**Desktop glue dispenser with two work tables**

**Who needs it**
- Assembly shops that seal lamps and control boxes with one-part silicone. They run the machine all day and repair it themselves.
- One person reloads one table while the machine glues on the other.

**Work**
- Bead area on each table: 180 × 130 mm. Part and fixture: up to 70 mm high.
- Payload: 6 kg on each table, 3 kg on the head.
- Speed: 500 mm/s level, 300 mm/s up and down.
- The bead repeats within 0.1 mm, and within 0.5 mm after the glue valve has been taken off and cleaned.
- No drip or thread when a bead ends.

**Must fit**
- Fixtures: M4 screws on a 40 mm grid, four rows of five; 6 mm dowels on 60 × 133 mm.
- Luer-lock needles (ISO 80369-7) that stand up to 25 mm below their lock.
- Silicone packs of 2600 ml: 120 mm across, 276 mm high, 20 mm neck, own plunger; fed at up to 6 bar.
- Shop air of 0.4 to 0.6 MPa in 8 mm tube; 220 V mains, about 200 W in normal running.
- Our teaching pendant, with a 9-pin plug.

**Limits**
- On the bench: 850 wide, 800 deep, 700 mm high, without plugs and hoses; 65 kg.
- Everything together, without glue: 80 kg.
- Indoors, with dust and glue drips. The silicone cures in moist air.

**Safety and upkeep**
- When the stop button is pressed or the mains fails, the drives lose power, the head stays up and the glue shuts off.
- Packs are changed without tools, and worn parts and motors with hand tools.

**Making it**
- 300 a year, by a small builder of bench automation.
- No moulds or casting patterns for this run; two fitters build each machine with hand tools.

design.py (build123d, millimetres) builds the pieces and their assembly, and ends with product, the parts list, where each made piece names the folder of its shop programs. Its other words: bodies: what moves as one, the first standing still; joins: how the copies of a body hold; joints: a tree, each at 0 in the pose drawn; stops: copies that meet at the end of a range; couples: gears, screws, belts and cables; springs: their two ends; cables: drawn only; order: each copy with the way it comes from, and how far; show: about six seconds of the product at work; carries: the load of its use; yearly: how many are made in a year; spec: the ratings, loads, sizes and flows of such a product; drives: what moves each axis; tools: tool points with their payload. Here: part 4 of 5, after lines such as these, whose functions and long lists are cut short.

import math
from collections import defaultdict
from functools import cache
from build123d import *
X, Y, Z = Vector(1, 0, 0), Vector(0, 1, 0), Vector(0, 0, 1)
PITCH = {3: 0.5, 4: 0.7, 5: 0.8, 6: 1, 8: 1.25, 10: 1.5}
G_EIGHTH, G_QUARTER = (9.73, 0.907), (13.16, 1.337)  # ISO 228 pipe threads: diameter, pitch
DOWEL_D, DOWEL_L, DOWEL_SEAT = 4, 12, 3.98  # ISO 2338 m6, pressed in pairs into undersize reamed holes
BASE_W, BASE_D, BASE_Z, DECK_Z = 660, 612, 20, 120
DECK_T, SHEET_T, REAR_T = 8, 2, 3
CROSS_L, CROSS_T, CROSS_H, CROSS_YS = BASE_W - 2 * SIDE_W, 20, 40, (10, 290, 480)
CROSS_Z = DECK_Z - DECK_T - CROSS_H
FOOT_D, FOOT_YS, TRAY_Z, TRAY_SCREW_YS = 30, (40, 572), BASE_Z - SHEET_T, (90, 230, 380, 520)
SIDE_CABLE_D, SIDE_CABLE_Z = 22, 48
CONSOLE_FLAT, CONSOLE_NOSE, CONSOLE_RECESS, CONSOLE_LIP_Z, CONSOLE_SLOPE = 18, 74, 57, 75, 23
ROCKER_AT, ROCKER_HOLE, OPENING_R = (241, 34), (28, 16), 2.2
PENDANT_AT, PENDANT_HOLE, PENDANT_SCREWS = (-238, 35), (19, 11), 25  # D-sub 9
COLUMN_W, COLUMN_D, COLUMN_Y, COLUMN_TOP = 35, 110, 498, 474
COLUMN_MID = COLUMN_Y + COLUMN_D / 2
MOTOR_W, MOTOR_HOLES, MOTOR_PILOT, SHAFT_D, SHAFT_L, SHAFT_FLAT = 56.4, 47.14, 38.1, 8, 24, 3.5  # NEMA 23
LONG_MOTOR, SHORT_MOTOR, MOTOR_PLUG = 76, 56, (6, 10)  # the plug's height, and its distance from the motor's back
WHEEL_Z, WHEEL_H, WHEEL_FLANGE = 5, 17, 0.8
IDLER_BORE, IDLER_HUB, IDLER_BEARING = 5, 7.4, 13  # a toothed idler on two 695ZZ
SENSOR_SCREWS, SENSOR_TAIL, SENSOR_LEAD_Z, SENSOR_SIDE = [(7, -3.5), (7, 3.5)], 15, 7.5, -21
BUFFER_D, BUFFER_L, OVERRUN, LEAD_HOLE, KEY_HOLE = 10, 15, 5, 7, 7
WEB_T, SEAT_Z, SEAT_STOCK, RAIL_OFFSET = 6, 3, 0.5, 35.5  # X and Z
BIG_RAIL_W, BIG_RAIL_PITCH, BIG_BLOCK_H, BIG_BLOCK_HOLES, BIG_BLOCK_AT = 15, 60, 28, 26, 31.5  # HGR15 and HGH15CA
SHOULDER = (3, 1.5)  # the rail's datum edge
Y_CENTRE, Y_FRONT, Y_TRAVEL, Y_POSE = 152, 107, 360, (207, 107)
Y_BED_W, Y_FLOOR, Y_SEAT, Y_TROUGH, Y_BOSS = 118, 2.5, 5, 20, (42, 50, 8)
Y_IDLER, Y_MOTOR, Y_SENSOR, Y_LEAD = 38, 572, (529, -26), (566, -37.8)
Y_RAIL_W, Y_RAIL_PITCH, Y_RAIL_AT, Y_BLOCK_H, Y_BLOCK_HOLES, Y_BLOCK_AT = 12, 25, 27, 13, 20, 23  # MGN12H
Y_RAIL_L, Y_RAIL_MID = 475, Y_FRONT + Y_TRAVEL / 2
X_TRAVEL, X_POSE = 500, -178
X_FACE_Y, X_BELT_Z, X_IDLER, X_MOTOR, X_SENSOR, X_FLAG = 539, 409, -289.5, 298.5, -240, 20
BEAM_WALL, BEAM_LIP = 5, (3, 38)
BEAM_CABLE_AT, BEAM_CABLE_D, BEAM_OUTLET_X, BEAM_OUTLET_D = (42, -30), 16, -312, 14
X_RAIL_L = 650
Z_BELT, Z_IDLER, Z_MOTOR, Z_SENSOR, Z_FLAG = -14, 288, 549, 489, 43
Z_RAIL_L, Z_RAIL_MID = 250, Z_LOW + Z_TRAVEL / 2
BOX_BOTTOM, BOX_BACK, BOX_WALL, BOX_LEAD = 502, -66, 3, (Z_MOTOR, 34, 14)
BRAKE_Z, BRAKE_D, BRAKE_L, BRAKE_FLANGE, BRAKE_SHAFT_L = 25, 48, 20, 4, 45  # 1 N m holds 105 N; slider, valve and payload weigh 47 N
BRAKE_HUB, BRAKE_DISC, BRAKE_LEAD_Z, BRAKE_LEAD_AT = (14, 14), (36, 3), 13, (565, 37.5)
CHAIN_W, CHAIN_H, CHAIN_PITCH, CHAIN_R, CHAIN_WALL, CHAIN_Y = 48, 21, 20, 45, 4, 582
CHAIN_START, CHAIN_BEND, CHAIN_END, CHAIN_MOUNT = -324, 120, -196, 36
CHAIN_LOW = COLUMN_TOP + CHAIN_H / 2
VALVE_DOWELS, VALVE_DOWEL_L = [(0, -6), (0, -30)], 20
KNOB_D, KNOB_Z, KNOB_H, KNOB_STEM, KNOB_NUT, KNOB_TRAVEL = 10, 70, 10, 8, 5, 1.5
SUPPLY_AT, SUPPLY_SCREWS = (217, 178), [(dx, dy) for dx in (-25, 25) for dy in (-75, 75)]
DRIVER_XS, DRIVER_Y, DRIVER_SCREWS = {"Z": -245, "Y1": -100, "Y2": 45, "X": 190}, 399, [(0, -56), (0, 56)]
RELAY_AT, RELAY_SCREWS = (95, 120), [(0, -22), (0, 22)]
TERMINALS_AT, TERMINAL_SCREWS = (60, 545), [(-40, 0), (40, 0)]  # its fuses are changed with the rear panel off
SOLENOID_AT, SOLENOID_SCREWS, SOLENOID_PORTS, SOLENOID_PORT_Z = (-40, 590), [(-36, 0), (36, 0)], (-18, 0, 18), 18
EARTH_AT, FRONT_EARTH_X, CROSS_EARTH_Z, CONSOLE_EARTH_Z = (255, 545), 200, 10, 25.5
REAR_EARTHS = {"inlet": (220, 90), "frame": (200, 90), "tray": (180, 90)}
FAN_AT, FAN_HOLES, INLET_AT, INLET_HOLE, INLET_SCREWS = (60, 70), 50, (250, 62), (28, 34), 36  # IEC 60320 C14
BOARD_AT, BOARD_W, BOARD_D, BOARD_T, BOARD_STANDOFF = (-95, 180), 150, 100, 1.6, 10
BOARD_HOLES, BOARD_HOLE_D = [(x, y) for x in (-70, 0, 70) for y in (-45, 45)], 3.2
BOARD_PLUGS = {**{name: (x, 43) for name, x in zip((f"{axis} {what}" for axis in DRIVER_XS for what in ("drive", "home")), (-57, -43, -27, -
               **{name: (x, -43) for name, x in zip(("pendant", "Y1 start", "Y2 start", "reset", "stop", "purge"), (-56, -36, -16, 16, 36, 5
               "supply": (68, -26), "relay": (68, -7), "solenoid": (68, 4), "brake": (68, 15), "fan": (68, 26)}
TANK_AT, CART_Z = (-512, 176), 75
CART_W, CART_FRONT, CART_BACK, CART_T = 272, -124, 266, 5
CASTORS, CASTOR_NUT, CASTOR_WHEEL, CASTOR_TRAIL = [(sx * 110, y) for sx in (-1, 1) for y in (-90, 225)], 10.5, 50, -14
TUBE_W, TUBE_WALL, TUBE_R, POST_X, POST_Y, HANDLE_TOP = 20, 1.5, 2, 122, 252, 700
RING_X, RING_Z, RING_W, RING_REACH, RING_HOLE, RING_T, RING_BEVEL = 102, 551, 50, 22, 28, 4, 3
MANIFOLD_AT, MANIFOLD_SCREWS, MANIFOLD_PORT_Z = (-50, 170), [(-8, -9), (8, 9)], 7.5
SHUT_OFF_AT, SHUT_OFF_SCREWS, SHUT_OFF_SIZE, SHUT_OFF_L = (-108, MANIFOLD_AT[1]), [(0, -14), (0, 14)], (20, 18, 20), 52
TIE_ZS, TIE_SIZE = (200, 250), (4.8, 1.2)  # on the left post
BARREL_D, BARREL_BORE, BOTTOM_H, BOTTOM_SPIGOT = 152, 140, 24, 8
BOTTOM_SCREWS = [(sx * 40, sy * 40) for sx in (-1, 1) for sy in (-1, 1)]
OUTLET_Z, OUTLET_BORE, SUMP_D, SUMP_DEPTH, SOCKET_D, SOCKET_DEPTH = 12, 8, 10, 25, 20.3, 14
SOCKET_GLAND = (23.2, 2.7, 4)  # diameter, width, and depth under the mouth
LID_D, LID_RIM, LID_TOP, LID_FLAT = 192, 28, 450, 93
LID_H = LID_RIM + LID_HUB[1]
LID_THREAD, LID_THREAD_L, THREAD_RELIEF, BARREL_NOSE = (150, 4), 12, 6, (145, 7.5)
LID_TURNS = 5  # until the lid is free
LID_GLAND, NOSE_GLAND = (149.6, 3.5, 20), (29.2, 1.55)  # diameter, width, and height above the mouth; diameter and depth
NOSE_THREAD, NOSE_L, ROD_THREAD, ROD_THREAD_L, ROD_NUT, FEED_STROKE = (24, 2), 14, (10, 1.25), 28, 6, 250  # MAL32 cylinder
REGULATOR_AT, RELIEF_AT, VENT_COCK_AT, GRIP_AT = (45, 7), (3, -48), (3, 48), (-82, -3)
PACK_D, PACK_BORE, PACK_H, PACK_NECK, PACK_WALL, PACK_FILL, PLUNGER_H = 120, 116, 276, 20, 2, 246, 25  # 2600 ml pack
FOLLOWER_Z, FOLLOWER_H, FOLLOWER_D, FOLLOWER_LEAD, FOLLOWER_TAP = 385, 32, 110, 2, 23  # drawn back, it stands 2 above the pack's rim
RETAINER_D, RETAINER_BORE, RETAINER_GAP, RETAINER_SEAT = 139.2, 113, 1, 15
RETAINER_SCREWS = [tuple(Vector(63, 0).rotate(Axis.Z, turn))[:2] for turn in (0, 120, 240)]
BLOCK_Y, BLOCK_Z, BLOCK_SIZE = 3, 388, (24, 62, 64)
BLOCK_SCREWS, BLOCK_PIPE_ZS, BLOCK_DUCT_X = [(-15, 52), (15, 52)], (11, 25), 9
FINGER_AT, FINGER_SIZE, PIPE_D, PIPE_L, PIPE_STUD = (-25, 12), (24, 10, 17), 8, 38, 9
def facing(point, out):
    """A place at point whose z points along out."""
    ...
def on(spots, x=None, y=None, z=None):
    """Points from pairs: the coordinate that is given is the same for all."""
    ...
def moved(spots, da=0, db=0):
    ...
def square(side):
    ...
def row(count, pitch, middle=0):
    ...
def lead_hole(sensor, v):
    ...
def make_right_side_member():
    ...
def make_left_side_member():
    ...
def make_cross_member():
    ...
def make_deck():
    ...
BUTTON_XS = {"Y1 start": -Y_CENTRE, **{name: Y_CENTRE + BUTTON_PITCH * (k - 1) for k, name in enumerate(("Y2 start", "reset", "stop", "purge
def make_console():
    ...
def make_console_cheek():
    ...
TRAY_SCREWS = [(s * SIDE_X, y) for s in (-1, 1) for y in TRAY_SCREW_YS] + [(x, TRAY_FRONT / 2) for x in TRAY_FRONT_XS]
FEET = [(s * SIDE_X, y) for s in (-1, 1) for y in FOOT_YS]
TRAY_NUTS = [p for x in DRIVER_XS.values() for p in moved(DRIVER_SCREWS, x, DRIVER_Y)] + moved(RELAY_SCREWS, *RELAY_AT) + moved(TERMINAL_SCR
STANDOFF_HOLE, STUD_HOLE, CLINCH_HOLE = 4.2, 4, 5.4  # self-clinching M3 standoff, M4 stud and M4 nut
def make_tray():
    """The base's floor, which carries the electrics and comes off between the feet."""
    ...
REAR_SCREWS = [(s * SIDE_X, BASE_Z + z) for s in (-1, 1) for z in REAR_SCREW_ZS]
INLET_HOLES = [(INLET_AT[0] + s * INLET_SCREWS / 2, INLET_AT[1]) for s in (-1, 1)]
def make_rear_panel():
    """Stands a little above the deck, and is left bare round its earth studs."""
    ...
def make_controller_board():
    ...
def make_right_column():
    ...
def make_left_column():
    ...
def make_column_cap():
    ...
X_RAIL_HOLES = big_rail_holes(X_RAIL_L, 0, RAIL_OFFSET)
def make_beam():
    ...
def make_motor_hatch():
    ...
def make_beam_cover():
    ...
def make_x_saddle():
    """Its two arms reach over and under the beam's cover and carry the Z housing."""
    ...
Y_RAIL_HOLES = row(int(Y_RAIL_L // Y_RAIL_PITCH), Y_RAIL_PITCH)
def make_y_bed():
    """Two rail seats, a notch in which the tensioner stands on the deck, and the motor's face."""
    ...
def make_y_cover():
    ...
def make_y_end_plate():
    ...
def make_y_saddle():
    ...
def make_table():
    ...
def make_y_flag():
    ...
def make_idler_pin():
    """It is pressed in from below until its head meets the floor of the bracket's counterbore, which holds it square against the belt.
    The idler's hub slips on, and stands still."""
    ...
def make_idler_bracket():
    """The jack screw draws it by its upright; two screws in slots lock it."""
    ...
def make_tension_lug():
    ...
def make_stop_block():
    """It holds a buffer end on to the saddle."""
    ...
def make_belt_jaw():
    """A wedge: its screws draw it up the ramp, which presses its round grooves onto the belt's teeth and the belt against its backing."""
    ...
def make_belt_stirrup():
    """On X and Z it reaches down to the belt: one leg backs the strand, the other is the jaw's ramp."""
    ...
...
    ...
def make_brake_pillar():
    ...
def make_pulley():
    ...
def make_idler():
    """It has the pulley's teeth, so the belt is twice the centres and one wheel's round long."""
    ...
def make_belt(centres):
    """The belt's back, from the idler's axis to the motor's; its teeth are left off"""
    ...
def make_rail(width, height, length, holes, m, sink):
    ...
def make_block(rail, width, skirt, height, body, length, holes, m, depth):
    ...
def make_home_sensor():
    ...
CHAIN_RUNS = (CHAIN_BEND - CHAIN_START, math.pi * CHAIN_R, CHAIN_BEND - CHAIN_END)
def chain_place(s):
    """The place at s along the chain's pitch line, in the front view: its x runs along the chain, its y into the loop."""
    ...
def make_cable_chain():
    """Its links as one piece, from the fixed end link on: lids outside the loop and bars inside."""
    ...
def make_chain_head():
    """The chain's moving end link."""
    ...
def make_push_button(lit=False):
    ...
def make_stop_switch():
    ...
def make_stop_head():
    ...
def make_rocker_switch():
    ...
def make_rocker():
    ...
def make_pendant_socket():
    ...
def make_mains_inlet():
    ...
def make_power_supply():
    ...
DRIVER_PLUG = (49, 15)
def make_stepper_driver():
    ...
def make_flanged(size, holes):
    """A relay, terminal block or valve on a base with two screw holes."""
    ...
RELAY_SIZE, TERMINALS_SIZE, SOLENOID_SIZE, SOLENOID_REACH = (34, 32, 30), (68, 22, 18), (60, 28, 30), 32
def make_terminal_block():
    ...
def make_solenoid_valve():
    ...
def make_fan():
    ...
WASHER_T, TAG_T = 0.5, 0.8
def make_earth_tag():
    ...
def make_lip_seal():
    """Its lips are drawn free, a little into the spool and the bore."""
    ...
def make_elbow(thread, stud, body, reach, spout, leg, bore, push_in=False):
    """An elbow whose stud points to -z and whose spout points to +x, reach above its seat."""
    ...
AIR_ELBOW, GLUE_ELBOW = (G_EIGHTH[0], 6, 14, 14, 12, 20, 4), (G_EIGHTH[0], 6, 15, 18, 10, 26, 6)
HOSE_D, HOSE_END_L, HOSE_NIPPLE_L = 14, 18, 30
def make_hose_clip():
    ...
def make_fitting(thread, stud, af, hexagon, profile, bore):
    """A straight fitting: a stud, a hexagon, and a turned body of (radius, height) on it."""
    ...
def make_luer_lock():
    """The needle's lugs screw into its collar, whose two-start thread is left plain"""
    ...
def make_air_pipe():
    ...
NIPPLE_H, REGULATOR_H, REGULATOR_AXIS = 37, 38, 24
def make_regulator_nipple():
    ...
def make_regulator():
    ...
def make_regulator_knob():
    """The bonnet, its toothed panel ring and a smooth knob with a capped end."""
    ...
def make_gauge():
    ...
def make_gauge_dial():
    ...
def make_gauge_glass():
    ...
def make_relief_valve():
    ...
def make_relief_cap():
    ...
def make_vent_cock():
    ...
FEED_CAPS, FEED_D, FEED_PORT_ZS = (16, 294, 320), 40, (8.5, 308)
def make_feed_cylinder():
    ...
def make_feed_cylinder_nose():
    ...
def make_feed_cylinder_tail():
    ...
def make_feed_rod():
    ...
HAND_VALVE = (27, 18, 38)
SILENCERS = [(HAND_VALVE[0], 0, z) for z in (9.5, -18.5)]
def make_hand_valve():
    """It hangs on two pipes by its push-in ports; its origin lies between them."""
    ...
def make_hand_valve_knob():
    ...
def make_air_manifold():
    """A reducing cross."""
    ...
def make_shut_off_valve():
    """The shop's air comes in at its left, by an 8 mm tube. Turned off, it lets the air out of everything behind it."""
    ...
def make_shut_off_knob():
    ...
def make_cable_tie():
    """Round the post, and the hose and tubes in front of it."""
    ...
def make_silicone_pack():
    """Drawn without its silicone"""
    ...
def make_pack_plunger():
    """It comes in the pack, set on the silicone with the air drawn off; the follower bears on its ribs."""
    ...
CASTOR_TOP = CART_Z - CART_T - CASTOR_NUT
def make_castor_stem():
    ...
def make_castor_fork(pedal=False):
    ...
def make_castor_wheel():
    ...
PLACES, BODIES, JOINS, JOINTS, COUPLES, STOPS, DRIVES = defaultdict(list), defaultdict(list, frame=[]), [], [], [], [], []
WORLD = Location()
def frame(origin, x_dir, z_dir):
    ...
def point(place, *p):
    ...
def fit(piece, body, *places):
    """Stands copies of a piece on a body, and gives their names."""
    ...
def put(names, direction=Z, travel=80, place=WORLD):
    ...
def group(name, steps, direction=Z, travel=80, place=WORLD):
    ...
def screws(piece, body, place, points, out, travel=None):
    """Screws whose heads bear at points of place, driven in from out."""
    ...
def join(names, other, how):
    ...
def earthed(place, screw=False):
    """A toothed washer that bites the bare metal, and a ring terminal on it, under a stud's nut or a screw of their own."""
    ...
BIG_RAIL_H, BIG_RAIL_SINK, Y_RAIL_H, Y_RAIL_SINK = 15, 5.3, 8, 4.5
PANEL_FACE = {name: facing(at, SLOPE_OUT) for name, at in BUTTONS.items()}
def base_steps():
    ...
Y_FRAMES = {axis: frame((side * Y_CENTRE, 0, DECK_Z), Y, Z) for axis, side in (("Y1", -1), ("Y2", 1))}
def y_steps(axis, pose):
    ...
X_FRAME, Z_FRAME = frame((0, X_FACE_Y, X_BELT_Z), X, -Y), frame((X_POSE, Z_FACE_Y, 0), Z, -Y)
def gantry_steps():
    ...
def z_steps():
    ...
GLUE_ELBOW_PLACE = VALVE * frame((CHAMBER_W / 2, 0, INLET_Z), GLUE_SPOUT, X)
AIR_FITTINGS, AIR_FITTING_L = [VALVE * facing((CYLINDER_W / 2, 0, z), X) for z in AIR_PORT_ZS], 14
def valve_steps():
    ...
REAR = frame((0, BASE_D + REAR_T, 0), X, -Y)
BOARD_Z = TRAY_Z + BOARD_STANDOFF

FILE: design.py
def tray_steps():
    tray = fit("Tray", "frame", Pos(0, 0, TRAY_Z))
    posts = moved(BOARD_HOLES, *BOARD_AT)
    steps = [{"put": tray}, put(join(fit("Standoff", "frame", *[Pos(*p, TRAY_Z) for p in posts]) + fit("Earth stud", "frame", Pos(*EARTH_AT, TRAY_Z))
                                    + fit("Clinch nut", "frame", *[facing((*p, TRAY_Z), -Z) for p in TRAY_NUTS]), tray[0], "press"), -Z, 20),
             *earthed(Pos(*EARTH_AT, BASE_Z) * Rot(0, 0, 180)),
             put(fit("Power supply", "frame", Pos(*SUPPLY_AT, BASE_Z)) + fit("Stepper driver", "frame", *[Pos(x, DRIVER_Y, BASE_Z) for x in DRIVER_XS.values()])
                 + fit("Stop relay", "frame", Pos(*RELAY_AT, BASE_Z)) + fit("Terminal block", "frame", Pos(*TERMINALS_AT, BASE_Z))
                 + fit("Solenoid valve", "frame", Pos(*SOLENOID_AT, BASE_Z)) + fit("Controller board", "frame", Pos(*BOARD_AT, BOARD_Z)), Z, 50),
             screws("Button screw M4x6", "frame", WORLD, on(moved(SUPPLY_SCREWS, *SUPPLY_AT), z=TRAY_Z), -Z), screws("Button screw M4x8", "frame", WORLD, on(TRAY_NUTS, z=BASE_Z + 3.5), Z, 40),
             screws("Button screw M3x6", "frame", WORLD, on(posts, z=BOARD_Z + BOARD_T), Z)]
    return [*group("tray", steps, -Z, 60), screws("Button screw M4x10", "frame", WORLD, on(TRAY_SCREWS, z=TRAY_Z), -Z), put(fit("Foot", "frame", *[facing((*p, BASE_Z), -Z) for p in FEET]), -Z, 30)]


def rear_steps():
    panel = [{"put": fit("Rear panel", "frame", REAR)}, put(join(fit("Earth stud", "frame", *[REAR * Pos(*at) for at in REAR_EARTHS.values()]), "Rear panel-1", "press"), Y, 20),
             *[step for at in REAR_EARTHS.values() for step in earthed(REAR * Pos(*at, REAR_T) * Rot(0, 0, -90))],
             put(fit("Fan", "frame", REAR * Pos(*FAN_AT, REAR_T)), -Y, 30), screws("Button screw M4x12", "frame", REAR, on(moved(square(FAN_HOLES), *FAN_AT), z=0), -Z),
             put(fit("Mains inlet", "frame", REAR * Pos(*INLET_AT) * Rot(0, 180, 0)), Y, 60), screws("Button screw M3x6", "frame", REAR, on(INLET_HOLES, z=-3), -Z)]
    return [*group("rear panel", panel, Y, 60), screws("Button screw M4x10", "frame", REAR, on(REAR_SCREWS, z=0), -Z)]


CART = Pos(*TANK_AT, 0)
LID = CART * Pos(0, 0, LID_TOP)
BLOCK = CART * Pos(LID_FLAT, BLOCK_Y, BLOCK_Z)

REGULATOR, HAND = LID * Pos(*REGULATOR_AT, NIPPLE_H), BLOCK * Pos(BLOCK_SIZE[0] + PIPE_L, 0, sum(BLOCK_PIPE_ZS) / 2)
ELBOWS = {"regulator": REGULATOR * frame((0, -18, REGULATOR_AXIS), -Z, -Y), "nose": LID * frame((0, 17, FEED_PORT_ZS[0]), X, Y),
          "tail": LID * frame((17, 0, FEED_PORT_ZS[1]), -Z, X), "hand valve": HAND * frame((HAND_VALVE[0], 0, -4.5), -Z, X)}
BLOCK_FITTINGS, BLOCK_FITTING_L = [BLOCK * facing((BLOCK_DUCT_X, BLOCK_SIZE[1] / 2, z), Y) for z in BLOCK_PIPE_ZS], 16


def castor_steps():
    """The two at the rear lock, so the cart stays put while the lid is turned."""
    steps = []
    for k, (x, y) in enumerate(CASTORS, 1):
        locks = y > 0
        kind, place, fork, wheel = "Locking castor" if locks else "Castor", CART * Pos(x, y) * Rot(0, 0, 180 * locks), f"swivel {k}", f"castor {k}"
        axle = place * Pos(0, CASTOR_TRAIL, CASTOR_WHEEL / 2)
        unit = fit(f"{kind} stem", "cart", place) + fit(f"{kind} fork", fork, place) + fit(f"{kind} wheel", wheel, axle * Rot(0, 90, 0))
        steps += [put(unit, -Z, 20)]
        JOINTS.append({"name": fork, "type": "hinge", "on": "cart", "moves": fork, "at": point(CART, x, y, CASTOR_TOP - 5), "axis": [0, 0, 1], **({"holds_by": unit[:2]} if locks else {})})
        JOINTS.append({"name": wheel, "type": "hinge", "on": fork, "moves": wheel, "at": point(axle, 0, 0, 0), "axis": [1, 0, 0], **({"holds_by": unit[1:]} if locks else {})})
    return steps


def lid_steps():
    """To change the pack: draw the follower back, turn off the shut-off valve, open the vent cock, pull the two dead supply tubes from their elbows, and give the lid five turns."""
    body, (w, d, _) = "lid", BLOCK_SIZE
    pipes = fit("Air pipe", body, *[BLOCK * facing((w, 0, z), X) for z in BLOCK_PIPE_ZS])
    hand = fit("Hand valve", body, HAND)
    join(pipes, hand[0], "press")  # held by the collets of the push-in ports
    block = [{"put": fit("Air block", body, BLOCK)}, screws("Button screw M5x6", body, BLOCK, BLOCK_TOP_SCREWS, Z),
             put(fit("Port plug", body, BLOCK * facing((BLOCK_DUCT_X, -d / 2, BLOCK_PIPE_ZS[0]), -Y)), -Y, 20), put(fit("Block fitting", body, *BLOCK_FITTINGS), Y, 20),
             put(pipes + fit("Block finger", body, BLOCK * Pos(w, *FINGER_AT)), X, 20),
             screws("Screw M4x25", body, BLOCK, [(w + FINGER_SIZE[0] - 5, *FINGER_AT)], X)]
    elbows = dict(zip(ELBOWS, fit("Air elbow", body, *ELBOWS.values())))
    cylinder = fit("Feed cylinder", body, LID) + fit("Feed cylinder nose", body, LID) + fit("Feed cylinder tail", body, LID) + fit("Feed rod", "follower", LID)
    gauge, ceiling = REGULATOR * Pos(0, 0, REGULATOR_H), CART * Pos(0, 0, CEILING_Z)
    JOINTS.append({"name": body, "type": "screw", "on": "cart", "moves": body, "at": point(LID, 0, 0, 0), "axis": [0, 0, 1], "pitch": LID_THREAD[1],
                   "range": [0, 360 * LID_TURNS], "comes_out": True, "holds_by": ["Lid O-ring-1", "Tank barrel-1"]})
    JOINTS.append({"name": "feed", "type": "slide", "on": body, "moves": "follower", "at": point(LID, 0, 0, 0), "axis": [0, 0, -1], "range": [0, FEED_STROKE],
                   "after": {"plunger": PACK_FILL}})  # the follower gets down only as the pack empties
    STOPS.extend([{"joint": body, "at": 0, "between": ["Tank lid-1", "Tank barrel-1"]},
                  {"joint": "feed", "at": 0, "between": ["Feed rod-1", "Feed cylinder tail-1"]}, {"joint": "feed", "at": FEED_STROKE, "between": ["Feed rod-1", "Feed cylinder nose-1"]}])
    DRIVES.append({"joint": "feed", "by": ["Feed cylinder-1", "Feed rod-1"], "rated": 320, "peak": 480, "speed": 50, "brake": False})  # its hand valve moves it, not the controller
    return [{"put": fit("Tank lid", body, LID * Pos(0, 0, -LID_H))}, {"put": fit("Lid O-ring", body, LID * Pos(0, 0, LID_GLAND[2] + LID_GLAND[1] / 2 - LID_H)), "in_place": "opened"},
            put(fit("Grip stud", body, LID * Pos(*GRIP_AT, 13)), Z, 20), put(fit("Lid grip", body, LID * Pos(*GRIP_AT)), Z, 20),
            put(fit("Regulator nipple", body, LID * Pos(*REGULATOR_AT)), Z, 20), put(fit("Regulator", body, REGULATOR) + fit("Regulator knob", body, REGULATOR * facing((16, 0, REGULATOR_AXIS), X)), Z, 20),
            put(fit("Gauge", body, gauge) + fit("Gauge bezel", body, gauge * Pos(0, 0, 24)) + fit("Gauge dial", body, gauge * Pos(0, 0, 27)) + fit("Gauge glass", body, gauge * Pos(0, 0, 30)), Z, 20),
            put(fit("Relief valve", body, LID * Pos(*RELIEF_AT)) + fit("Relief cap", body, LID * Pos(*RELIEF_AT)), Z, 20),
            put(fit("Cylinder O-ring", body, LID * Pos(0, 0, -NOSE_GLAND[1] / 2)), Z, 20), put(cylinder, Z, 130),
            *[put([elbows[name]], Z, 20, ELBOWS[name]) for name in ("regulator", "nose", "tail")], put(fit("Vent cock", body, LID * Pos(*VENT_COCK_AT)), Z, 20),
            *group("air block", block, X, 20), screws("Screw M6x35", body, BLOCK, on(BLOCK_SCREWS, x=w), X),
            put(hand + fit("Hand valve knob", body, HAND) + fit("Hand valve nut", body, HAND * Pos(HAND_VALVE[0] / 2, 0, 24)), X, 20),
            screws("Silencer", body, HAND, SILENCERS, X, 20), put([elbows["hand valve"]], X, 20),
            put(fit("Rod nut", "follower", CART * Pos(0, 0, FOLLOWER_Z + FOLLOWER_H)), -Z, 40), put(fit("Follower", "follower", CART * Pos(0, 0, FOLLOWER_Z)), -Z, 30),
            put(fit("Pack retainer", body, ceiling), -Z, 70), screws("Screw M3x20", body, ceiling, on(RETAINER_SCREWS, z=-RETAINER_SEAT), -Z, 75)]


def cart_steps():
    body, under = "cart", CART_Z - CART_T
    deck = fit("Cart deck", body, CART * Pos(0, 0, under))
    posts = join(fit("Cart post", body, *[CART * frame((s * POST_X, POST_Y, CART_Z), Z, s * Y) for s in (-1, 1)]), deck[0], "weld")  # MIG, painted afterwards
    bar = fit("Cart bar", body, CART * frame((0, POST_Y, CART_Z + POST_L), X, -Y))
    join(posts, bar[0], "weld")
    steps = [{"put": deck}, put(join(fit("Weld nut", body, *[CART * Pos(*p, CASTOR_TOP) for p in CASTORS]), deck[0], "weld"), -Z, 20), put(posts, Z, 20), put(bar, Z, 40),
             put(join(fit("Valve rest", body, CART * Pos(RING_X, POST_Y - TUBE_W / 2 - RING_REACH, RING_Z)), posts[1], "weld"), -Y, 20), *castor_steps()]
    bottom, shut_off = fit("Tank bottom", body, CART * Pos(0, 0, CART_Z)), CART * Pos(*SHUT_OFF_AT, CART_Z)
    tank = [{"put": bottom}, put(join(fit("Tank barrel", body, CART * Pos(0, 0, CART_Z + BOTTOM_H)), bottom[0], "weld"), Z, 20),  # TIG
            {"put": fit("Socket O-ring", body, CART * Pos(0, 0, PACK_Z - SOCKET_GLAND[2] - SOCKET_GLAND[1] / 2)), "in_place": "opened"},
            put(fit("Hose nipple", body, CART * facing((0, BARREL_D / 2, CART_Z + OUTLET_Z), Y)), Y, 20)]
    pack = join(fit("Silicone pack", body, CART * Pos(0, 0, PACK_Z)), bottom[0], "rests") + fit("Pack plunger", "plunger", CART * Pos(0, 0, PACK_Z + PACK_WALL + PACK_FILL))
    steps += [*group("tank", tank, Z, 20), screws("Screw M6x16", body, CART, on(BOTTOM_SCREWS, z=under), -Z),
              put(fit("Air manifold", body, CART * Pos(*MANIFOLD_AT, CART_Z)), Z, 20), screws("Screw M4x20", body, CART, on(moved(MANIFOLD_SCREWS, *MANIFOLD_AT), z=CART_Z + 15), Z),
              put(fit("Shut-off valve", body, shut_off) + fit("Shut-off knob", body, shut_off * Pos(0, 0, SHUT_OFF_SIZE[2])), Z, 20),
              screws("Button screw M4x8", body, shut_off, on(SHUT_OFF_SCREWS, z=3.5), Z),
              {"put": join(fit("Cable tie", body, *[CART * Pos(-POST_X, POST_Y, z) for z in TIE_ZS]), posts[0], "tie"), "in_place": "tied"},
              put(pack, Z, 360), *group("lid", lid_steps(), Z, 100)]
    JOINTS.append({"name": "cart", "type": "slide", "on": "frame", "moves": body, "at": point(CART, 0, 0, 0), "axis": [0, -1, 0], "range": [0, 200], "loose": True})  # it rolls any way on its castors, as far as its hoses let it
    JOINTS.append({"name": "plunger", "type": "slide", "on": body, "moves": "plunger", "at": point(CART, 0, 0, PACK_Z + PACK_FILL), "axis": [0, 0, -1], "range": [0, PACK_FILL],
                   "comes_out": True, "holds_by": "load"})  # the tank's air and the follower drive it down on the silicone
    STOPS.append({"joint": "plunger", "at": PACK_FILL, "between": pack[::-1]})
    return group("cart", steps, -X, 100)


ORDER = base_steps() + y_steps("Y1", Y_POSE[0]) + y_steps("Y2", Y_POSE[1]) + gantry_steps() + z_steps() + rear_steps() + valve_steps() + cart_steps()


def copies(piece, shape):
    return [place * shape for place in PLACES[piece]]


# ---------------------------------------------------------------- wiring and tubes

LEAD_BEND, TIGHT_BEND = 4, 3  # bend radii in diameters: as a rule, and for a fixed lead where room is short


def lead(d, finish, *stretches, bend=LEAD_BEND):
    """A cable along rounded corner points; each stretch is a body and its points."""
    corners = [(body, Vector(*p)) for body, *points in stretches for p in points]
    ways = [(b - a).normalized() for (_, a), (_, b) in zip(corners, corners[1:])]
    through = [(*corners[0], ways[0])]
    for (body, p), before, after in zip(corners[1:], ways, ways[1:]):
        back = bend * d * math.tan(math.radians(before.get_angle(after)) / 2)
        through += [(body, p - before * back, before), (body, p + after * back, after)] if back > 1 else [(body, p, (before + after).normalized())]
    through += [(*corners[-1], ways[-1])]
    return {"d": d, "finish": finish, "through": [[body, [round(c, 2) for c in p], [round(c, 4) for c in w]] for body, p, w in through]}


def pair(*points):
    """A red and a black wire in the base, from the two pins of a socket to two terminals."""
    spread = lambda way: [(x, y + way * 1.25, z) for x, y, z in points[:2]] + [(x + way * 3, y, z) for x, y, z in points[2:]]
    return [lead(1.6, finish, ["frame", *spread(way)]) for finish, way in (("red plastic", -1), ("black plastic", 1))]


def hose(d, finish, *stretches):
    """A hose or tube that hangs in a smooth curve through its points."""
    marks = [(body, Vector(*p)) for body, *points in stretches for p in points]
    ways = [(b - a).normalized() for (_, a), (_, b) in zip(marks, marks[1:])]
    ways = [ways[0], ways[0], *[(a + b).normalized() for a, b in zip(ways[1:-2], ways[2:-1])], ways[-1], ways[-1]]
    return {"d": d, "finish": finish, "through": [[body, [round(c, 2) for c in p], [round(c, 4) for c in w]] for (body, p), w in zip(marks, ways)]}


def plug(name, height):
    """From a socket of the controller straight up."""
    x, y = moved([BOARD_PLUGS[name]], *BOARD_AT)[0]
    return [(x, y, BOARD_Z + BOARD_T), (x, y, height)]


def driver_plug(axis, dy, out):
    """From one of a driver's plugs sideways."""
    x, z = DRIVER_XS[axis] + DRIVER_PLUG[0], BASE_Z + DRIVER_PLUG[1]
    return [(x, DRIVER_Y + dy, z), (x + out, DRIVER_Y + dy, z)]


def spout(place, size, out):
    """From an elbow's spout straight out."""
    return [point(place, size[5] + k, 0, size[3]) for k in (0, out)]


def up_column(side, dy, dz):
    """From the base through a side member and up its column, as far as the turn into the beam."""
    x, y, z = side * (BASE_W + COLUMN_W) / 2, X_FACE_Y - BEAM_CABLE_AT[1] + dy, X_BELT_Z + BEAM_CABLE_AT[0] + dz
    return [(side * 268, COLUMN_MID + dy, BASE_Z + SIDE_CABLE_Z - dz), (x, COLUMN_MID + dy, BASE_Z + SIDE_CABLE_Z - dz), (x, y, z)]


def through_chain(dy, lane, dx=0, dz=0):
    """Up through the beam's top, along the chain and round its loop: the stretches on the frame and on the carriage."""
    x, y, z = BEAM_OUTLET_X + dx, X_FACE_Y - BEAM_CABLE_AT[1] + dy, X_BELT_Z + BEAM_CABLE_AT[0] + dz
    loop = [chain_place(CHAIN_RUNS[0] + CHAIN_RUNS[1] * k / 8).position for k in range(9)]
    return (["frame", (x, y, z), (x, y, CHAIN_LOW + 2 - dx), (-240, y, CHAIN_LOW - dx), (-180, lane, CHAIN_LOW), *[(p.X, lane, p.Y) for p in loop]],
            ["X carriage", (CHAIN_END + CHAIN_MOUNT, lane, CHAIN_LOW + 2 * CHAIN_R)])


def electric_cables():
    black, grey, earth, high = "black rubber", "grey plastic", "green plastic", 64
    supply = lambda k: [(SUPPLY_AT[0] + 9.5 * k, SUPPLY_AT[1] - 99, BASE_Z + 20), (SUPPLY_AT[0] + 9.5 * k, SUPPLY_AT[1] - 99, high + 2)]
    inlet = lambda dx, dz, out: [(INLET_AT[0] + dx, BASE_D + REAR_T - 42, INLET_AT[1] + dz), (INLET_AT[0] + dx, BASE_D + REAR_T - 42 - out, INLET_AT[1] + dz)]
    rocker = lambda dx, out: [(ROCKER_AT[0] + dx, 24 - CONSOLE_RECESS + k, ROCKER_AT[1]) for k in (0, out)]
    relay = lambda dx, dy: [(RELAY_AT[0] + dx, RELAY_AT[1] + dy, BASE_Z + RELAY_SIZE[2] + k) for k in (0, 22)]
    terminal = lambda k, dy: [(TERMINALS_AT[0] + row(6, 11)[k], TERMINALS_AT[1] + dy, z) for z in (BASE_Z + TERMINALS_SIZE[2] - 2, high)]
    tag = (EARTH_AT[0] - 16, EARTH_AT[1], BASE_Z + 2)
    rear = {name: [(x, BASE_D - 2, z - 16), (x, BASE_D - 2, 42 if name == "inlet" else 32)] for name, (x, z) in REAR_EARTHS.items()}
    frame_tag, console_tag = (FRONT_EARTH_X + 16, CROSS_T + 2, CROSS_Z + CROSS_EARTH_Z), (FRONT_EARTH_X + 16, 2, CONSOLE_EARTH_Z)
    cables = [
        lead(5, black, ["frame", *inlet(6, 0, 50), (290, 470, 58), (290, 50, 45), *rocker(8, 40)[::-1]]),
        lead(5, black, ["frame", *rocker(-8, 50), (255, 35, high + 2), *supply(4)[::-1]]),
        lead(3, earth, ["frame", *inlet(-8, -10, 16), (REAR_EARTHS["inlet"][0], 557, 42), *rear["inlet"][::-1]]),
        lead(3, earth, ["frame", *rear["tray"], (REAR_EARTHS["tray"][0], *tag[1:]), tag]),
        lead(3, earth, ["frame", *rear["frame"], (210, 585, 32), (295, 560, 32), (295, 70, 32), (295, 45, frame_tag[2]), (244, 27, frame_tag[2]), frame_tag]),
        lead(3, earth, ["frame", frame_tag, (268, *frame_tag[1:]), (268, frame_tag[1], 50), (268, *console_tag[1:]), console_tag]),
        lead(3, earth, ["frame", tag, (220, *tag[1:]), (220, 510, 30), (283, 470, 30), (283, 120, high + 2), *supply(2)[::-1]]),
        lead(4, black, ["frame", *supply(-4), *plug("supply", high + 2)[::-1]]),
        lead(5, black, ["frame", *supply(-2), (140, 95, 72), *relay(8, -8)[::-1]]),
        lead(5, black, ["frame", *relay(8, 8), (103, 200, 58), (103, 510, 58), *terminal(5, -5)[::-1]], bend=TIGHT_BEND),
        *pair(*plug("relay", high + 2), *relay(-8, 0)[::-1]),
        *pair(*plug("solenoid", high), (-8, 230, high), (-8, 500, high), (SOLENOID_AT[0], 520, BASE_Z + 16), (SOLENOID_AT[0], SOLENOID_AT[1] - SOLENOID_SIZE[1] / 2 - 30, BASE_Z + 16)),
        *pair(*plug("fan", high - 4), (-4, 250, high - 4), (-4, 520, high - 4), (FAN_AT[0], 570, FAN_AT[1]), (FAN_AT[0], BASE_D - 15, FAN_AT[1])),
        lead(4, grey, ["frame", *plug("pendant", 55), (PENDANT_AT[0], 30, PENDANT_AT[1]), (PENDANT_AT[0], 12 - CONSOLE_RECESS, PENDANT_AT[1])])]
    for name, place in PANEL_FACE.items():
        back = 40 if name == "stop" else 36
        x, y, _ = plug(name, 0)[0]
        cables.append(lead(3, grey, ["frame", point(place, 0, 0, -back), point(place, 0, 0, -back - 20), (BUTTON_XS[name], 35, 58), (x, 50, 58), *plug(name, 58)[::-1]]))
    for k, (axis, x) in enumerate(DRIVER_XS.items()):
        lane = x + DRIVER_PLUG[0]
        cables.append(lead(4, grey, ["frame", *plug(f"{axis} drive", 60), (lane + 22, 315, 60), *driver_plug(axis, -30, 22)[::-1]]))
        cables.append(lead(4, black, ["frame", *terminal(k, -5), (lane + 40, 490 + 5 * (3 - k), high - 2), *driver_plug(axis, 10, 40)[::-1]]))
    for axis, place in Y_FRAMES.items():
        motor = [point(place, Y_MOTOR, -MOTOR_W / 2 - MOTOR_PLUG[0] - k, MOTOR_PLUG[1] - LONG_MOTOR) for k in (0, 22)]
        cables.append(lead(5, black, ["frame", *driver_plug(axis, 32, 25), (DRIVER_XS[axis] + DRIVER_PLUG[0] + 25, 480, 45), (motor[1][0], 520, motor[1][2]), *motor[::-1]]))
        u, v, w = Y_SENSOR[0] + SENSOR_TAIL, Y_SENSOR[1], Y_SEAT + SENSOR_LEAD_Z
        down = point(place, *Y_LEAD, high + 3 - DECK_Z)
        cables.append(lead(2.5, grey, ["frame", point(place, u, v, w), point(place, u + 4, v, w), point(place, *Y_LEAD, w), down, (down[0], 300, down[2]), *plug(f"{axis} home", down[2])[::-1]]))
    plug_at = [point(X_FRAME, X_MOTOR - MOTOR_W / 2 - MOTOR_PLUG[0] - k, 0, MOTOR_PLUG[1] - SHORT_MOTOR - WEB_T) for k in (0, 24)]
    cables.append(lead(5, black, ["frame", *driver_plug("X", 32, 29), *up_column(1, 0, 0), (plug_at[1][0], X_FACE_Y - BEAM_CABLE_AT[1], X_BELT_Z + BEAM_CABLE_AT[0]), *plug_at[::-1]]))
    tail = lambda place, u, v: [point(place, u + SENSOR_TAIL + du, v + SENSOR_SIDE, w) for du, w in ((0, SENSOR_LEAD_Z), (10, SENSOR_LEAD_Z), (10, -30))]
    inside = up_column(-1, 0, -5)
    cables.append(lead(2.5, grey, ["frame", *plug("X home", 69), (-268, 330, 69), (-268, 500, 69), *inside, (-270, *inside[-1][1:]), *tail(X_FRAME, X_SENSOR, 0)[::-1]]))
    outlet = lambda du, v: [point(Z_FRAME, BOX_LEAD[0] + du, v, w) for w in (BOX_BACK - 14, MOTOR_PLUG[1] - SHORT_MOTOR - WEB_T)]
    on_frame, on_carriage = through_chain(1.6, CHAIN_Y + 12)
    cables.append(lead(5, black, ["frame", *driver_plug("Z", 32, 25), (DRIVER_XS["Z"] + DRIVER_PLUG[0] + 25, 480, 45), *up_column(-1, 1.6, 0)], on_frame,
                       on_carriage + [(X_POSE - BOX_LEAD[1] - 4, CHAIN_Y + 12, CHAIN_LOW + 2 * CHAIN_R), *outlet(0, BOX_LEAD[1] + 1.5),
                                      point(Z_FRAME, Z_MOTOR, Z_BELT + MOTOR_W / 2 + MOTOR_PLUG[0], MOTOR_PLUG[1] - SHORT_MOTOR - WEB_T)], bend=TIGHT_BEND))
    on_frame, on_carriage = through_chain(-2.8, CHAIN_Y)
    sensor = tail(Z_FRAME, Z_SENSOR, Z_BELT)
    cables.append(lead(2.5, grey, ["frame", *plug("Z home", 66), (-268, 300, 66), *up_column(-1, -2.8, 0)], on_frame,
                       on_carriage + [(X_POSE - BOX_LEAD[1] + 3, CHAIN_Y, CHAIN_LOW + 2 * CHAIN_R), *outlet(-0.5, BOX_LEAD[1] - 2.8), point(Z_FRAME, lead_hole(Z_SENSOR, 0)[0], BOX_LEAD[1] - 2.8, -52), *sensor[::-1]]))
    on_frame, on_carriage = through_chain(-1.7, CHAIN_Y + 6, 2.7, 5)
    brake = [point(Z_FRAME, Z_MOTOR + BRAKE_TAIL[0], Z_BELT + BRAKE_TAIL[1], BRAKE_Z + BRAKE_LEAD_Z), *[point(Z_FRAME, *BRAKE_LEAD_AT, w) for w in (BRAKE_Z + BRAKE_LEAD_Z, -30)]]
    cables.append(lead(2.5, black, ["frame", *plug("brake", 57), (-40, 262, 57), (-262, 310, 57), *up_column(-1, -1.7, 5)], on_frame,
                       on_carriage + [(X_POSE - BOX_LEAD[1], CHAIN_Y + 6, CHAIN_LOW + 2 * CHAIN_R), *outlet(2.6, BOX_LEAD[1] - 1.9), *brake[::-1]]))
    return cables


def tubes():
    """The glue hose and the valve's two tubes are tied to the cart's left post, outside the circle that the lid's fittings sweep."""
    clear, white = "#dfe3e4 plastic", "white plastic"
    cart = lambda *points, body="cart": [body, *[point(CART, *p) for p in points]]
    front = POST_Y - TUBE_W / 2
    arch = [(-160, 235, 345), (-175, 235, 425), (-190, 235, 495), (-215, 232, 640), (-190, 222, 830), (-60, 205, 980)]
    fall = [(-120, 350, 960), (-40, 362, 780), (-41, 362, 674), (-52, 362, 597), (-75, 362, 514), (-104, 362, 435), (-134, 362, 360)]
    barb = [point(GLUE_ELBOW_PLACE, k, 0, GLUE_ELBOW[3]) for k in (45, GLUE_ELBOW[5])]
    outlet = [(0, BARREL_D / 2 + k, CART_Z + OUTLET_Z) for k in (10, HOSE_NIPPLE_L + 5)]
    tied = lambda dx, dy: [(dx - POST_X, front - dy, z) for z in (TIE_ZS[0] - 10, *TIE_ZS, TIE_ZS[1] + 10)]
    lines = [hose(HOSE_D, white, cart(*outlet, (-22, 178, 102), (-92, 226, 128), *tied(-3, HOSE_D / 2), *arch), ["Z slider", *fall, *barb])]
    bows = ([(-63, 380, 560), (-66, 392, 473), (-81, 392, 412), (-112, 390, 360)], [(-46, 378, 560), (-54, 392, 455), (-72, 392, 408), (-108, 390, 340)])
    for k, (fitting, bow) in enumerate(zip(AIR_FITTINGS[::-1], bows)):
        x, gap = SOLENOID_AT[0] + SOLENOID_PORTS[k + 1], 4.5 * k
        port = [(x, SOLENOID_AT[1] + SOLENOID_REACH + dy, BASE_Z + SOLENOID_PORT_Z) for dy in (-2, 15)]
        lines.append(hose(4, clear, ["frame", *port, (x - 60, 690 + gap, 8), (-480, 690 + gap, 4), (-580 + gap, 560, 30)],
                          cart((-88 + gap, 285, 100), (-102 + gap, 242 - gap, 158), *tied(7, 3 + gap), *[(a + 10, b + 4 - gap, c) for a, b, c in arch[:4]],
                               *[(a + gap, b + 10, c) for a, b, c in arch[4:]]),
                          ["Z slider", *[(a + gap, b + 10, c) for a, b, c in fall[:3]], *bow, *[point(fitting, 0, 0, AIR_FITTING_L + dz) for dz in (5, 0)]]))
    branch = lambda out: [point(CART * Pos(*MANIFOLD_AT, CART_Z + MANIFOLD_PORT_Z), out * k) for k in (22, 36)]
    port = [(SOLENOID_AT[0] + SOLENOID_PORTS[0], SOLENOID_AT[1] + SOLENOID_REACH + dy, BASE_Z + SOLENOID_PORT_Z) for dy in (15, -2)]
    into_block = lambda k: [point(BLOCK_FITTINGS[k], 0, 0, BLOCK_FITTING_L + dz) for dz in (14, 0)]
    return lines + [
        lead(8, clear, ["cart", point(CART * Pos(*SHUT_OFF_AT), SHUT_OFF_L / 2 - 2, 0, CART_Z + MANIFOLD_PORT_Z), branch(-X)[0]]),
        hose(8, clear, ["cart", *branch(Y), point(CART, -55, 275, 84)], ["frame", (-540, 560, 25), (-460, 676, 5), (-120, 676, 10), *port]),
        hose(6, clear, ["cart", *branch(X)], cart((40, 150, 110), (110, 70, 215), (178, 20, 320)), ["lid", *spout(ELBOWS["hand valve"], AIR_ELBOW, 15)[::-1]]),
        hose(6, clear, ["cart", *branch(-Y)], cart((-45, 105, 130), (20, 108, 380)), cart((28, 98, 455), (28, 50, 478), (27, 0, 470), (32, -26, 462), body="lid"),
             ["lid", *spout(ELBOWS["regulator"], AIR_ELBOW, 6)[::-1]]),
        hose(6, clear, ["lid", *spout(ELBOWS["tail"], AIR_ELBOW, 15)], cart((42, 20, 665), (48, 62, 545), (52, 100, 455), (76, 100, 417), body="lid"), ["lid", *into_block(1)]),
        hose(6, clear, ["lid", *spout(ELBOWS["nose"], AIR_ELBOW, 15)], cart((46, 62, 459), (38, 104, 446), (68, 104, 404), body="lid"), ["lid", *into_block(0)])]


if __name__ == "__main__":
    assembly = Compound(children=[
        *copies("Left side member", make_left_side_member()),  # Left side member
        *copies("Right side member", make_right_side_member()),  # Right side member
        *copies("Cross member", make_cross_member()),  # Cross member
        *copies("Deck", make_deck()),  # Deck
        *copies("Console", make_console()),  # Console
        *copies("Console cheek", make_console_cheek()),  # Console cheek
        *copies("Tray", make_tray()),  # Tray
        *copies("Rear panel", make_rear_panel()),  # Rear panel
        *copies("Controller board", make_controller_board()),  # Controller board
        *copies("Left column", make_left_column()),  # Left column
        *copies("Right column", make_right_column()),  # Right column
        *copies("Column cap", make_column_cap()),  # Column cap
        *copies("Beam", make_beam()),  # Beam
        *copies("Beam cover", make_beam_cover()),  # Beam cover
        *copies("Motor hatch", make_motor_hatch()),  # Motor hatch
        *copies("X saddle", make_x_saddle()),  # X saddle
        *copies("Y bed", make_y_bed()),  # Y bed
        *copies("Y cover", make_y_cover()),  # Y cover
        *copies("Y end plate", make_y_end_plate()),  # Y end plate
        *copies("Y saddle", make_y_saddle()),  # Y saddle
        *copies("Table", make_table()),  # Table
        *copies("Y flag", make_y_flag()),  # Y flag
        *copies("Idler pin", make_idler_pin()),  # Idler pin
        *copies("Idler bracket", make_idler_bracket()),  # Idler bracket
        *copies("Tension lug", make_tension_lug()),  # Tension lug
        *copies("Stop block", make_stop_block()),  # Stop block
        *copies("Belt jaw", make_belt_jaw()),  # Belt jaw
        *copies("Belt stirrup", make_belt_stirrup()),  # Belt stirrup
        *copies("Flag", make_flag()),  # Flag
        *copies("Z housing", make_z_housing()),  # Z housing
        *copies("Z cover", make_z_cover()),  # Z cover
        *copies("Z top cap", make_z_top_cap()),  # Z top cap
        *copies("Z bottom cap", make_z_bottom_cap()),  # Z bottom cap
        *copies("Motor box", make_motor_box()),  # Motor box
        *copies("Motor box floor", make_motor_box_floor()),  # Motor box floor
        *copies("Chain bracket", make_chain_bracket()),  # Chain bracket
        *copies("Z slider", make_z_slider()),  # Z slider
        *copies("Tool plate", make_tool_plate()),  # Tool plate
        *copies("Valve bracket", make_valve_bracket()),  # Valve bracket
        *copies("Glue chamber", make_glue_chamber()),  # Glue chamber
        *copies("Seal bush", make_seal_bush()),  # Seal bush
        *copies("Valve cylinder", make_valve_cylinder()),  # Valve cylinder
        *copies("Valve cap", make_valve_cap()),  # Valve cap
        *copies("Valve piston", make_valve_piston()),  # Valve piston
        *copies("Valve spool", make_valve_spool()),  # Valve spool
        *copies("Nozzle", make_nozzle()),  # Nozzle
        *copies("Stroke screw", make_stroke_screw()),  # Stroke screw
        *copies("Valve spring", make_valve_spring()),  # Valve spring
        *copies("Cart deck", make_cart_deck()),  # Cart deck
        *copies("Cart post", make_cart_post()),  # Cart post
        *copies("Cart bar", make_cart_bar()),  # Cart bar
        *copies("Valve rest", make_valve_rest()),  # Valve rest
        *copies("Tank bottom", make_tank_bottom()),  # Tank bottom
        *copies("Tank barrel", make_tank_barrel()),  # Tank barrel
        *copies("Tank lid", make_tank_lid()),  # Tank lid
        *copies("Pack retainer", make_pack_retainer()),  # Pack retainer
        *copies("Lid grip", make_lid_grip()),  # Lid grip
        *copies("Follower", make_follower()),  # Follower
        *copies("Air block", make_air_block()),  # Air block
        *copies("Block finger", make_block_finger()),  # Block finger
        *copies("Earth tag", make_earth_tag()),  # Earth tag
        *copies("Toothed washer", make_ring(4.3, 8, WASHER_T)),  # Toothed washer
        *copies("Start button", make_push_button(lit=True)),  # Start button
        *copies("Light ring", make_ring(12, 16, 1)),  # Light ring
        *copies("Panel nut", make_nut(19, 22, 3)),  # Panel nut
        *copies("Push button", make_push_button()),  # Push button
        *copies("Stop switch", make_stop_switch()),  # Stop switch
        *copies("Stop head", make_stop_head()),  # Stop head
        *copies("Rocker switch", make_rocker_switch()),  # Rocker switch
        *copies("Rocker", make_rocker()),  # Rocker
        *copies("Pendant socket", make_pendant_socket()),  # Pendant socket
        *copies("Long motor", make_motor(LONG_MOTOR)),  # Long motor
        *copies("Long rotor", make_rotor(LONG_MOTOR)),  # Long rotor
        *copies("Pulley", make_pulley()),  # Pulley
        *copies("Idler", make_idler()),  # Idler
        *copies("Idler hub", make_ring(IDLER_BORE, IDLER_HUB, WHEEL_H)),  # Idler hub
        *copies("Y belt", make_belt(Y_MOTOR - Y_IDLER)),  # Y belt
        *copies("E-clip", make_e_clip()),  # E-clip
        *copies("Bed grommet", make_grommet(LEAD_HOLE, Y_SEAT + SHOULDER[1])),  # Bed grommet
        *copies("Y rail", make_rail(Y_RAIL_W, Y_RAIL_H, Y_RAIL_L, Y_RAIL_HOLES, 3, Y_RAIL_SINK)),  # Y rail

        *copies("Small block", make_block((Y_RAIL_W, Y_RAIL_H), 27, 3, Y_BLOCK_H, 32.4, 45.4, Y_BLOCK_HOLES, 3, 3.5)),  # Small block
        *copies("Buffer", make_studded(BUFFER_D, BUFFER_L, 4, 6)),  # Buffer
        *copies("Dowel", make_pin(DOWEL_D, DOWEL_L)),  # Dowel
        *copies("Long dowel", make_pin(DOWEL_D, VALVE_DOWEL_L)),  # Long dowel
        *copies("Home sensor", make_home_sensor()),  # Home sensor
        *copies("Short motor", make_motor(SHORT_MOTOR)),  # Short motor
        *copies("Short rotor", make_rotor(SHORT_MOTOR)),  # Short rotor
        *copies("Lift motor", make_motor(SHORT_MOTOR)),  # Lift motor
        *copies("Lift rotor", make_rotor(SHORT_MOTOR, BRAKE_SHAFT_L)),  # Lift rotor
        *copies("Brake pillar", make_brake_pillar()),  # Brake pillar
        *copies("Brake", make_brake()),  # Brake
        *copies("Brake disc", make_brake_disc()),  # Brake disc
        *copies("X belt", make_belt(X_MOTOR - X_IDLER)),  # X belt
        *copies("Web grommet", make_grommet(LEAD_HOLE, WEB_T)),  # Web grommet
        *copies("Beam grommet", make_grommet(BEAM_OUTLET_D, BEAM_WALL)),  # Beam grommet
        *copies("X rail", make_rail(BIG_RAIL_W, BIG_RAIL_H, X_RAIL_L, [u for u, _ in X_RAIL_HOLES], 4, BIG_RAIL_SINK)),  # X rail
        *copies("Large block", make_block((BIG_RAIL_W, BIG_RAIL_H), 34, 4.3, BIG_BLOCK_H, 39.4, 61.4, BIG_BLOCK_HOLES, 4, 5)),  # Large block
        *copies("Z belt", make_belt(Z_MOTOR - Z_IDLER)),  # Z belt
        *copies("Z rail", make_rail(BIG_RAIL_W, BIG_RAIL_H, Z_RAIL_L, [u - Z_RAIL_MID for u, _ in Z_RAIL_HOLES], 4, BIG_RAIL_SINK)),  # Z rail
        *copies("Box grommet", make_grommet(BOX_LEAD[2], BOX_WALL)),  # Box grommet
        *copies("Cable chain", make_cable_chain()),  # Cable chain
        *copies("Chain head", make_chain_head()),  # Chain head
        *copies("Standoff", make_ring(3, STANDOFF_HOLE, BOARD_STANDOFF)),  # Standoff
        *copies("Earth stud", make_pin(4, 12, 0.3)),  # Earth stud
        *copies("Clinch nut", make_clinch_nut()),  # Clinch nut
        *copies("Nut M4", make_nut(4, 7, 3.2)),  # Nut M4
        *copies("Power supply", make_power_supply()),  # Power supply
        *copies("Stepper driver", make_stepper_driver()),  # Stepper driver
        *copies("Stop relay", make_flanged(RELAY_SIZE, RELAY_SCREWS)),  # Stop relay
        *copies("Terminal block", make_terminal_block()),  # Terminal block
        *copies("Solenoid valve", make_solenoid_valve()),  # Solenoid valve
        *copies("Fan", make_fan()),  # Fan
        *copies("Mains inlet", make_mains_inlet()),  # Mains inlet
        *copies("Foot", make_studded(FOOT_D, BASE_Z, 8, 14)),  # Foot
        *copies("Piston O-ring", make_o_ring(17, 1.8)),  # Piston O-ring
        *copies("Lip seal", make_lip_seal()),  # Lip seal
        *copies("Nozzle O-ring", make_o_ring(9.5, 1.5)),  # Nozzle O-ring
        *copies("Rod O-ring", make_o_ring(6, 1.5)),  # Rod O-ring
        *copies("Cap O-ring", make_o_ring(20, 1.5)),  # Cap O-ring
        *copies("Sealing nut", make_nut(6, 10, KNOB_NUT)),  # Sealing nut
        *copies("Luer lock", make_luer_lock()),  # Luer lock
        *copies("Air fitting", make_fitting(5, 4, 8, 5, [(3.8, 0), (3.8, AIR_FITTING_L)], (2.4, AIR_FITTING_L))),  # Air fitting
        *copies("Glue elbow", make_elbow(*GLUE_ELBOW)),  # Glue elbow
        *copies("Hose end", make_ring(GLUE_ELBOW[4], HOSE_D, HOSE_END_L)),  # Hose end
        *copies("Hose clip", make_hose_clip()),  # Hose clip
        *copies("Weld nut", make_nut(8, 14, CASTOR_NUT)),  # Weld nut
        *copies("Castor stem", make_castor_stem()),  # Castor stem
        *copies("Castor fork", make_castor_fork()),  # Castor fork
        *copies("Castor wheel", make_castor_wheel()),  # Castor wheel
        *copies("Locking castor stem", make_castor_stem()),  # Locking castor stem
        *copies("Locking castor fork", make_castor_fork(pedal=True)),  # Locking castor fork
        *copies("Locking castor wheel", make_castor_wheel()),  # Locking castor wheel
        *copies("Socket O-ring", make_o_ring(20, 2)),  # Socket O-ring
        *copies("Hose nipple", make_fitting(G_QUARTER[0], 10, 17, 7, [(8, 0), (8, HOSE_NIPPLE_L)], (7, HOSE_NIPPLE_L))),  # Hose nipple
        *copies("Air pipe", make_air_pipe()),  # Air pipe
        *copies("Hand valve", make_hand_valve()),  # Hand valve
        *copies("Port plug", make_studded(12, 4, 5, 5)),  # Port plug
        *copies("Block fitting", make_fitting(5, 4, 10, 5, [(4.9, 0), (4.9, BLOCK_FITTING_L)], (2.4, BLOCK_FITTING_L))),  # Block fitting
        *copies("Air elbow", make_elbow(*AIR_ELBOW, push_in=True)),  # Air elbow
        *copies("Feed cylinder", make_feed_cylinder()),  # Feed cylinder
        *copies("Feed cylinder nose", make_feed_cylinder_nose()),  # Feed cylinder nose
        *copies("Feed cylinder tail", make_feed_cylinder_tail()),  # Feed cylinder tail
        *copies("Feed rod", make_feed_rod()),  # Feed rod
        *copies("Lid O-ring", make_o_ring(145, 2.65)),  # Lid O-ring
        *copies("Grip stud", make_threaded_rod(6, 20)),  # Grip stud
        *copies("Regulator nipple", make_regulator_nipple()),  # Regulator nipple
        *copies("Regulator", make_regulator()),  # Regulator
        *copies("Regulator knob", make_regulator_knob()),  # Regulator knob
        *copies("Gauge", make_gauge()),  # Gauge
        *copies("Gauge bezel", make_ring(40, 44, 8)),  # Gauge bezel
        *copies("Gauge dial", make_gauge_dial()),  # Gauge dial
        *copies("Gauge glass", make_gauge_glass()),  # Gauge glass
        *copies("Relief valve", make_relief_valve()),  # Relief valve
        *copies("Relief cap", make_relief_cap()),  # Relief cap
        *copies("Cylinder O-ring", make_o_ring(25, 2)),  # Cylinder O-ring
        *copies("Vent cock", make_vent_cock()),  # Vent cock
        *copies("Hand valve knob", make_hand_valve_knob()),  # Hand valve knob
        *copies("Hand valve nut", make_nut(14, 17, 2.5)),  # Hand valve nut
        *copies("Silencer", make_fitting(5, 4, 8, 3, [(3.5, 0), (3.5, 3.5), (2.5, 4.5)], (2.5, 2))),  # Silencer
        *copies("Rod nut", make_nut(10, 17, ROD_NUT)),  # Rod nut
        *copies("Air manifold", make_air_manifold()),  # Air manifold
        *copies("Shut-off valve", make_shut_off_valve()),  # Shut-off valve
        *copies("Shut-off knob", make_shut_off_knob()),  # Shut-off knob
        *copies("Cable tie", make_cable_tie()),  # Cable tie
        *copies("Silicone pack", make_silicone_pack()),  # Silicone pack
        *copies("Pack plunger", make_pack_plunger()),  # Pack plunger
        *copies("Button screw M3x6", make_button_screw(3, 6)),  # Button screw M3x6
        *copies("Button screw M3x8", make_button_screw(3, 8)),  # Button screw M3x8
        *copies("Button screw M3x10", make_button_screw(3, 10)),  # Button screw M3x10
        *copies("Button screw M4x6", make_button_screw(4, 6)),  # Button screw M4x6
        *copies("Button screw M4x8", make_button_screw(4, 8)),  # Button screw M4x8
        *copies("Button screw M4x10", make_button_screw(4, 10)),  # Button screw M4x10
        *copies("Button screw M4x12", make_button_screw(4, 12)),  # Button screw M4x12
        *copies("Button screw M5x6", make_button_screw(5, 6)),  # Button screw M5x6
        *copies("Countersunk screw M3x10", make_countersunk_screw(3, 10)),  # Countersunk screw M3x10
        *copies("Countersunk screw M4x16", make_countersunk_screw(4, 16)),  # Countersunk screw M4x16
        *copies("Countersunk screw M5x20", make_countersunk_screw(5, 20)),  # Countersunk screw M5x20
        *copies("Hex screw M4x16", make_hex_screw(4, 16)),  # Hex screw M4x16
        *copies("Screw M3x6", make_screw(3, 6)),  # Screw M3x6
        *copies("Screw M3x8", make_screw(3, 8)),  # Screw M3x8
        *copies("Screw M3x12", make_screw(3, 12)),  # Screw M3x12
        *copies("Screw M3x20", make_screw(3, 20)),  # Screw M3x20
        *copies("Screw M3x25", make_screw(3, 25)),  # Screw M3x25
        *copies("Screw M3x50", make_screw(3, 50)),  # Screw M3x50
        *copies("Screw M3x60", make_screw(3, 60)),  # Screw M3x60
        *copies("Screw M4x8", make_screw(4, 8)),  # Screw M4x8
        *copies("Screw M4x10", make_screw(4, 10)),  # Screw M4x10
        *copies("Screw M4x12", make_screw(4, 12)),  # Screw M4x12
        *copies("Screw M4x16", make_screw(4, 16)),  # Screw M4x16
        *copies("Screw M4x20", make_screw(4, 20)),  # Screw M4x20
        *copies("Screw M4x25", make_screw(4, 25)),  # Screw M4x25
        *copies("Screw M5x12", make_screw(5, 12)),  # Screw M5x12
        *copies("Screw M5x25", make_screw(5, 25)),  # Screw M5x25
        *copies("Screw M6x14", make_screw(6, 14)),  # Screw M6x14
        *copies("Screw M6x16", make_screw(6, 16)),  # Screw M6x16
        *copies("Screw M6x35", make_screw(6, 35)),  # Screw M6x35
        *copies("Set screw M3x4", make_set_screw(3, 4)),  # Set screw M3x4
    ])


def made(material, finish, *names):
    return {name: {"folder": name.lower().replace(" ", "_"), "material": material, "finish": finish} for name in names}


def bought(name, material, finish, grams, *threads):
    return {"bought": name, "material": material, "finish": finish, "grams": grams, **({"threads": list(threads)} if threads else {})}


def thread(d, pitch, start, end, male=True):
    return {"male": male, "d": d, "pitch": pitch, "from": list(start), "to": list(end)}


def stud(d, pitch, length):
    return thread(d, pitch, (0, 0, 0), (0, 0, -length))


def taps(m, points, out, depth, pitch=None):
    return [thread(m, pitch or PITCH[m], p, Vector(*p) - out * depth, False) for p in points]


STANDARDS = {"Screw": "ISO4762", "Button screw": "ISO7380", "Countersunk screw": "ISO10642", "Set screw": "ISO4026", "Hex screw": "ISO4017"}
MOTOR_NAMES = {"Long": "stepper motor NEMA 23, 57 x 76, 1.8 deg, 24 V drive, 3 A, 2.0 N m, flange tapped M4", "Short": "stepper motor NEMA 23, 57 x 56, 1.8 deg, 24 V drive, 3 A, 1.2 N m, flange tapped M4",
               "Lift": f"stepper motor NEMA 23, 57 x 56, 1.8 deg, 24 V drive, 3 A, 1.2 N m, flange tapped M4, shaft {BRAKE_SHAFT_L} long"}
BRAKE_NAME, IDLER_NAME = "power-off brake for NEMA 23, spring-applied, 24 V 5 W, 1 N m", "toothed idler HTD 3M, 20 teeth, 15 mm, on two ball bearings, bore 5"
SMALL_GUIDE, LARGE_GUIDE = "linear guide MGN12H", "linear guide HGR15 with HGH15CA blocks"
STOP_NAME, START_NAME, ROCKER_NAME = "emergency stop button 19 mm, latching, 1 NC, 24 V 3 A", "push button 19 mm with green light ring, 24 V", "rocker switch, 2 pole, 250 V 16 A"
CYLINDER_NAME, REGULATOR_NAME, GAUGE_NAME = "air cylinder MAL32 x 250, double acting, 1 MPa", "air pressure regulator AR1500, 0.05 to 0.85 MPa", "pressure gauge 40 mm, 1 MPa"
RELIEF_NAME, HAND_NAME, CASTOR_NAME = "safety valve R1/4, 0.7 MPa", "hand valve 5/2, push-pull, 0.8 MPa", "swivel castor 50 mm, M8 stud"
LOCKING_NAME, SHUT_OFF_NAME = "total-lock swivel castor 50 mm, M8 stud, with a brake on wheel and swivel", "shut-off and dump valve 3/2, 8 mm push-in, 1 MPa"
PACK_NAME = "silicone cartridge 2600 ml with its plunger, drawn empty"
CHAIN_NAME = f"cable chain 15 x 40, R{CHAIN_R}, with end links"
PANEL_THREAD = thread(19, 1, (0, 0, 0), (0, 0, -17))
SILVER = "anodised aluminium"

# The R threads are sealed with PTFE tape, and the M5 fittings by their own rings. Their taper is left off
PIECES = {
    **made("aluminium 6063-T6", SILVER, "Left side member", "Right side member", "Left column", "Right column", "Beam", "X saddle", "Y bed", "Y cover", "Y saddle",
           "Z housing", "Z cover", "Motor box", "Z slider"),
    **made("aluminium 6063-T6", "aluminium", "Cross member"),
    **made("aluminium 6063-T6", "#c9c6c2 paint", "Console"),
    **made("aluminium 5052-H32", "#c9c6c2 paint", "Console cheek"),
    **made("aluminium 5052-H32", SILVER, "Deck", "Column cap", "Beam cover", "Motor hatch", "Motor box floor", "Chain bracket"),
    **made("aluminium 6061-T6", SILVER, "Table", "Tool plate", "Z top cap", "Z bottom cap", "Valve bracket", "Air block", "Block finger"),
    **made("aluminium 6061-T6", "aluminium", "Tension lug", "Stop block", "Belt jaw", "Belt stirrup"),
    **made("aluminium 6061-T6", "#c8491e anodised aluminium", "Valve cylinder", "Valve cap"),
    **made("aluminium 6061-T6", "white paint", "Tank bottom", "Tank barrel"),
    **made("aluminium 6061-T6", "polished aluminium", "Tank lid"),
    **made("galvanised steel DX51D", "zinc steel", "Tray"),
    **made("steel DC01", "#b4b6ba paint", "Rear panel"),
    **made("mild steel S235", "zinc steel", "Idler bracket"),
    **made("mild steel S235", "#e6e0d2 paint", "Cart deck", "Cart post", "Cart bar", "Valve rest"),
    **made("stainless steel 304", "stainless steel", "Y end plate", "Y flag", "Flag", "Valve spring"),
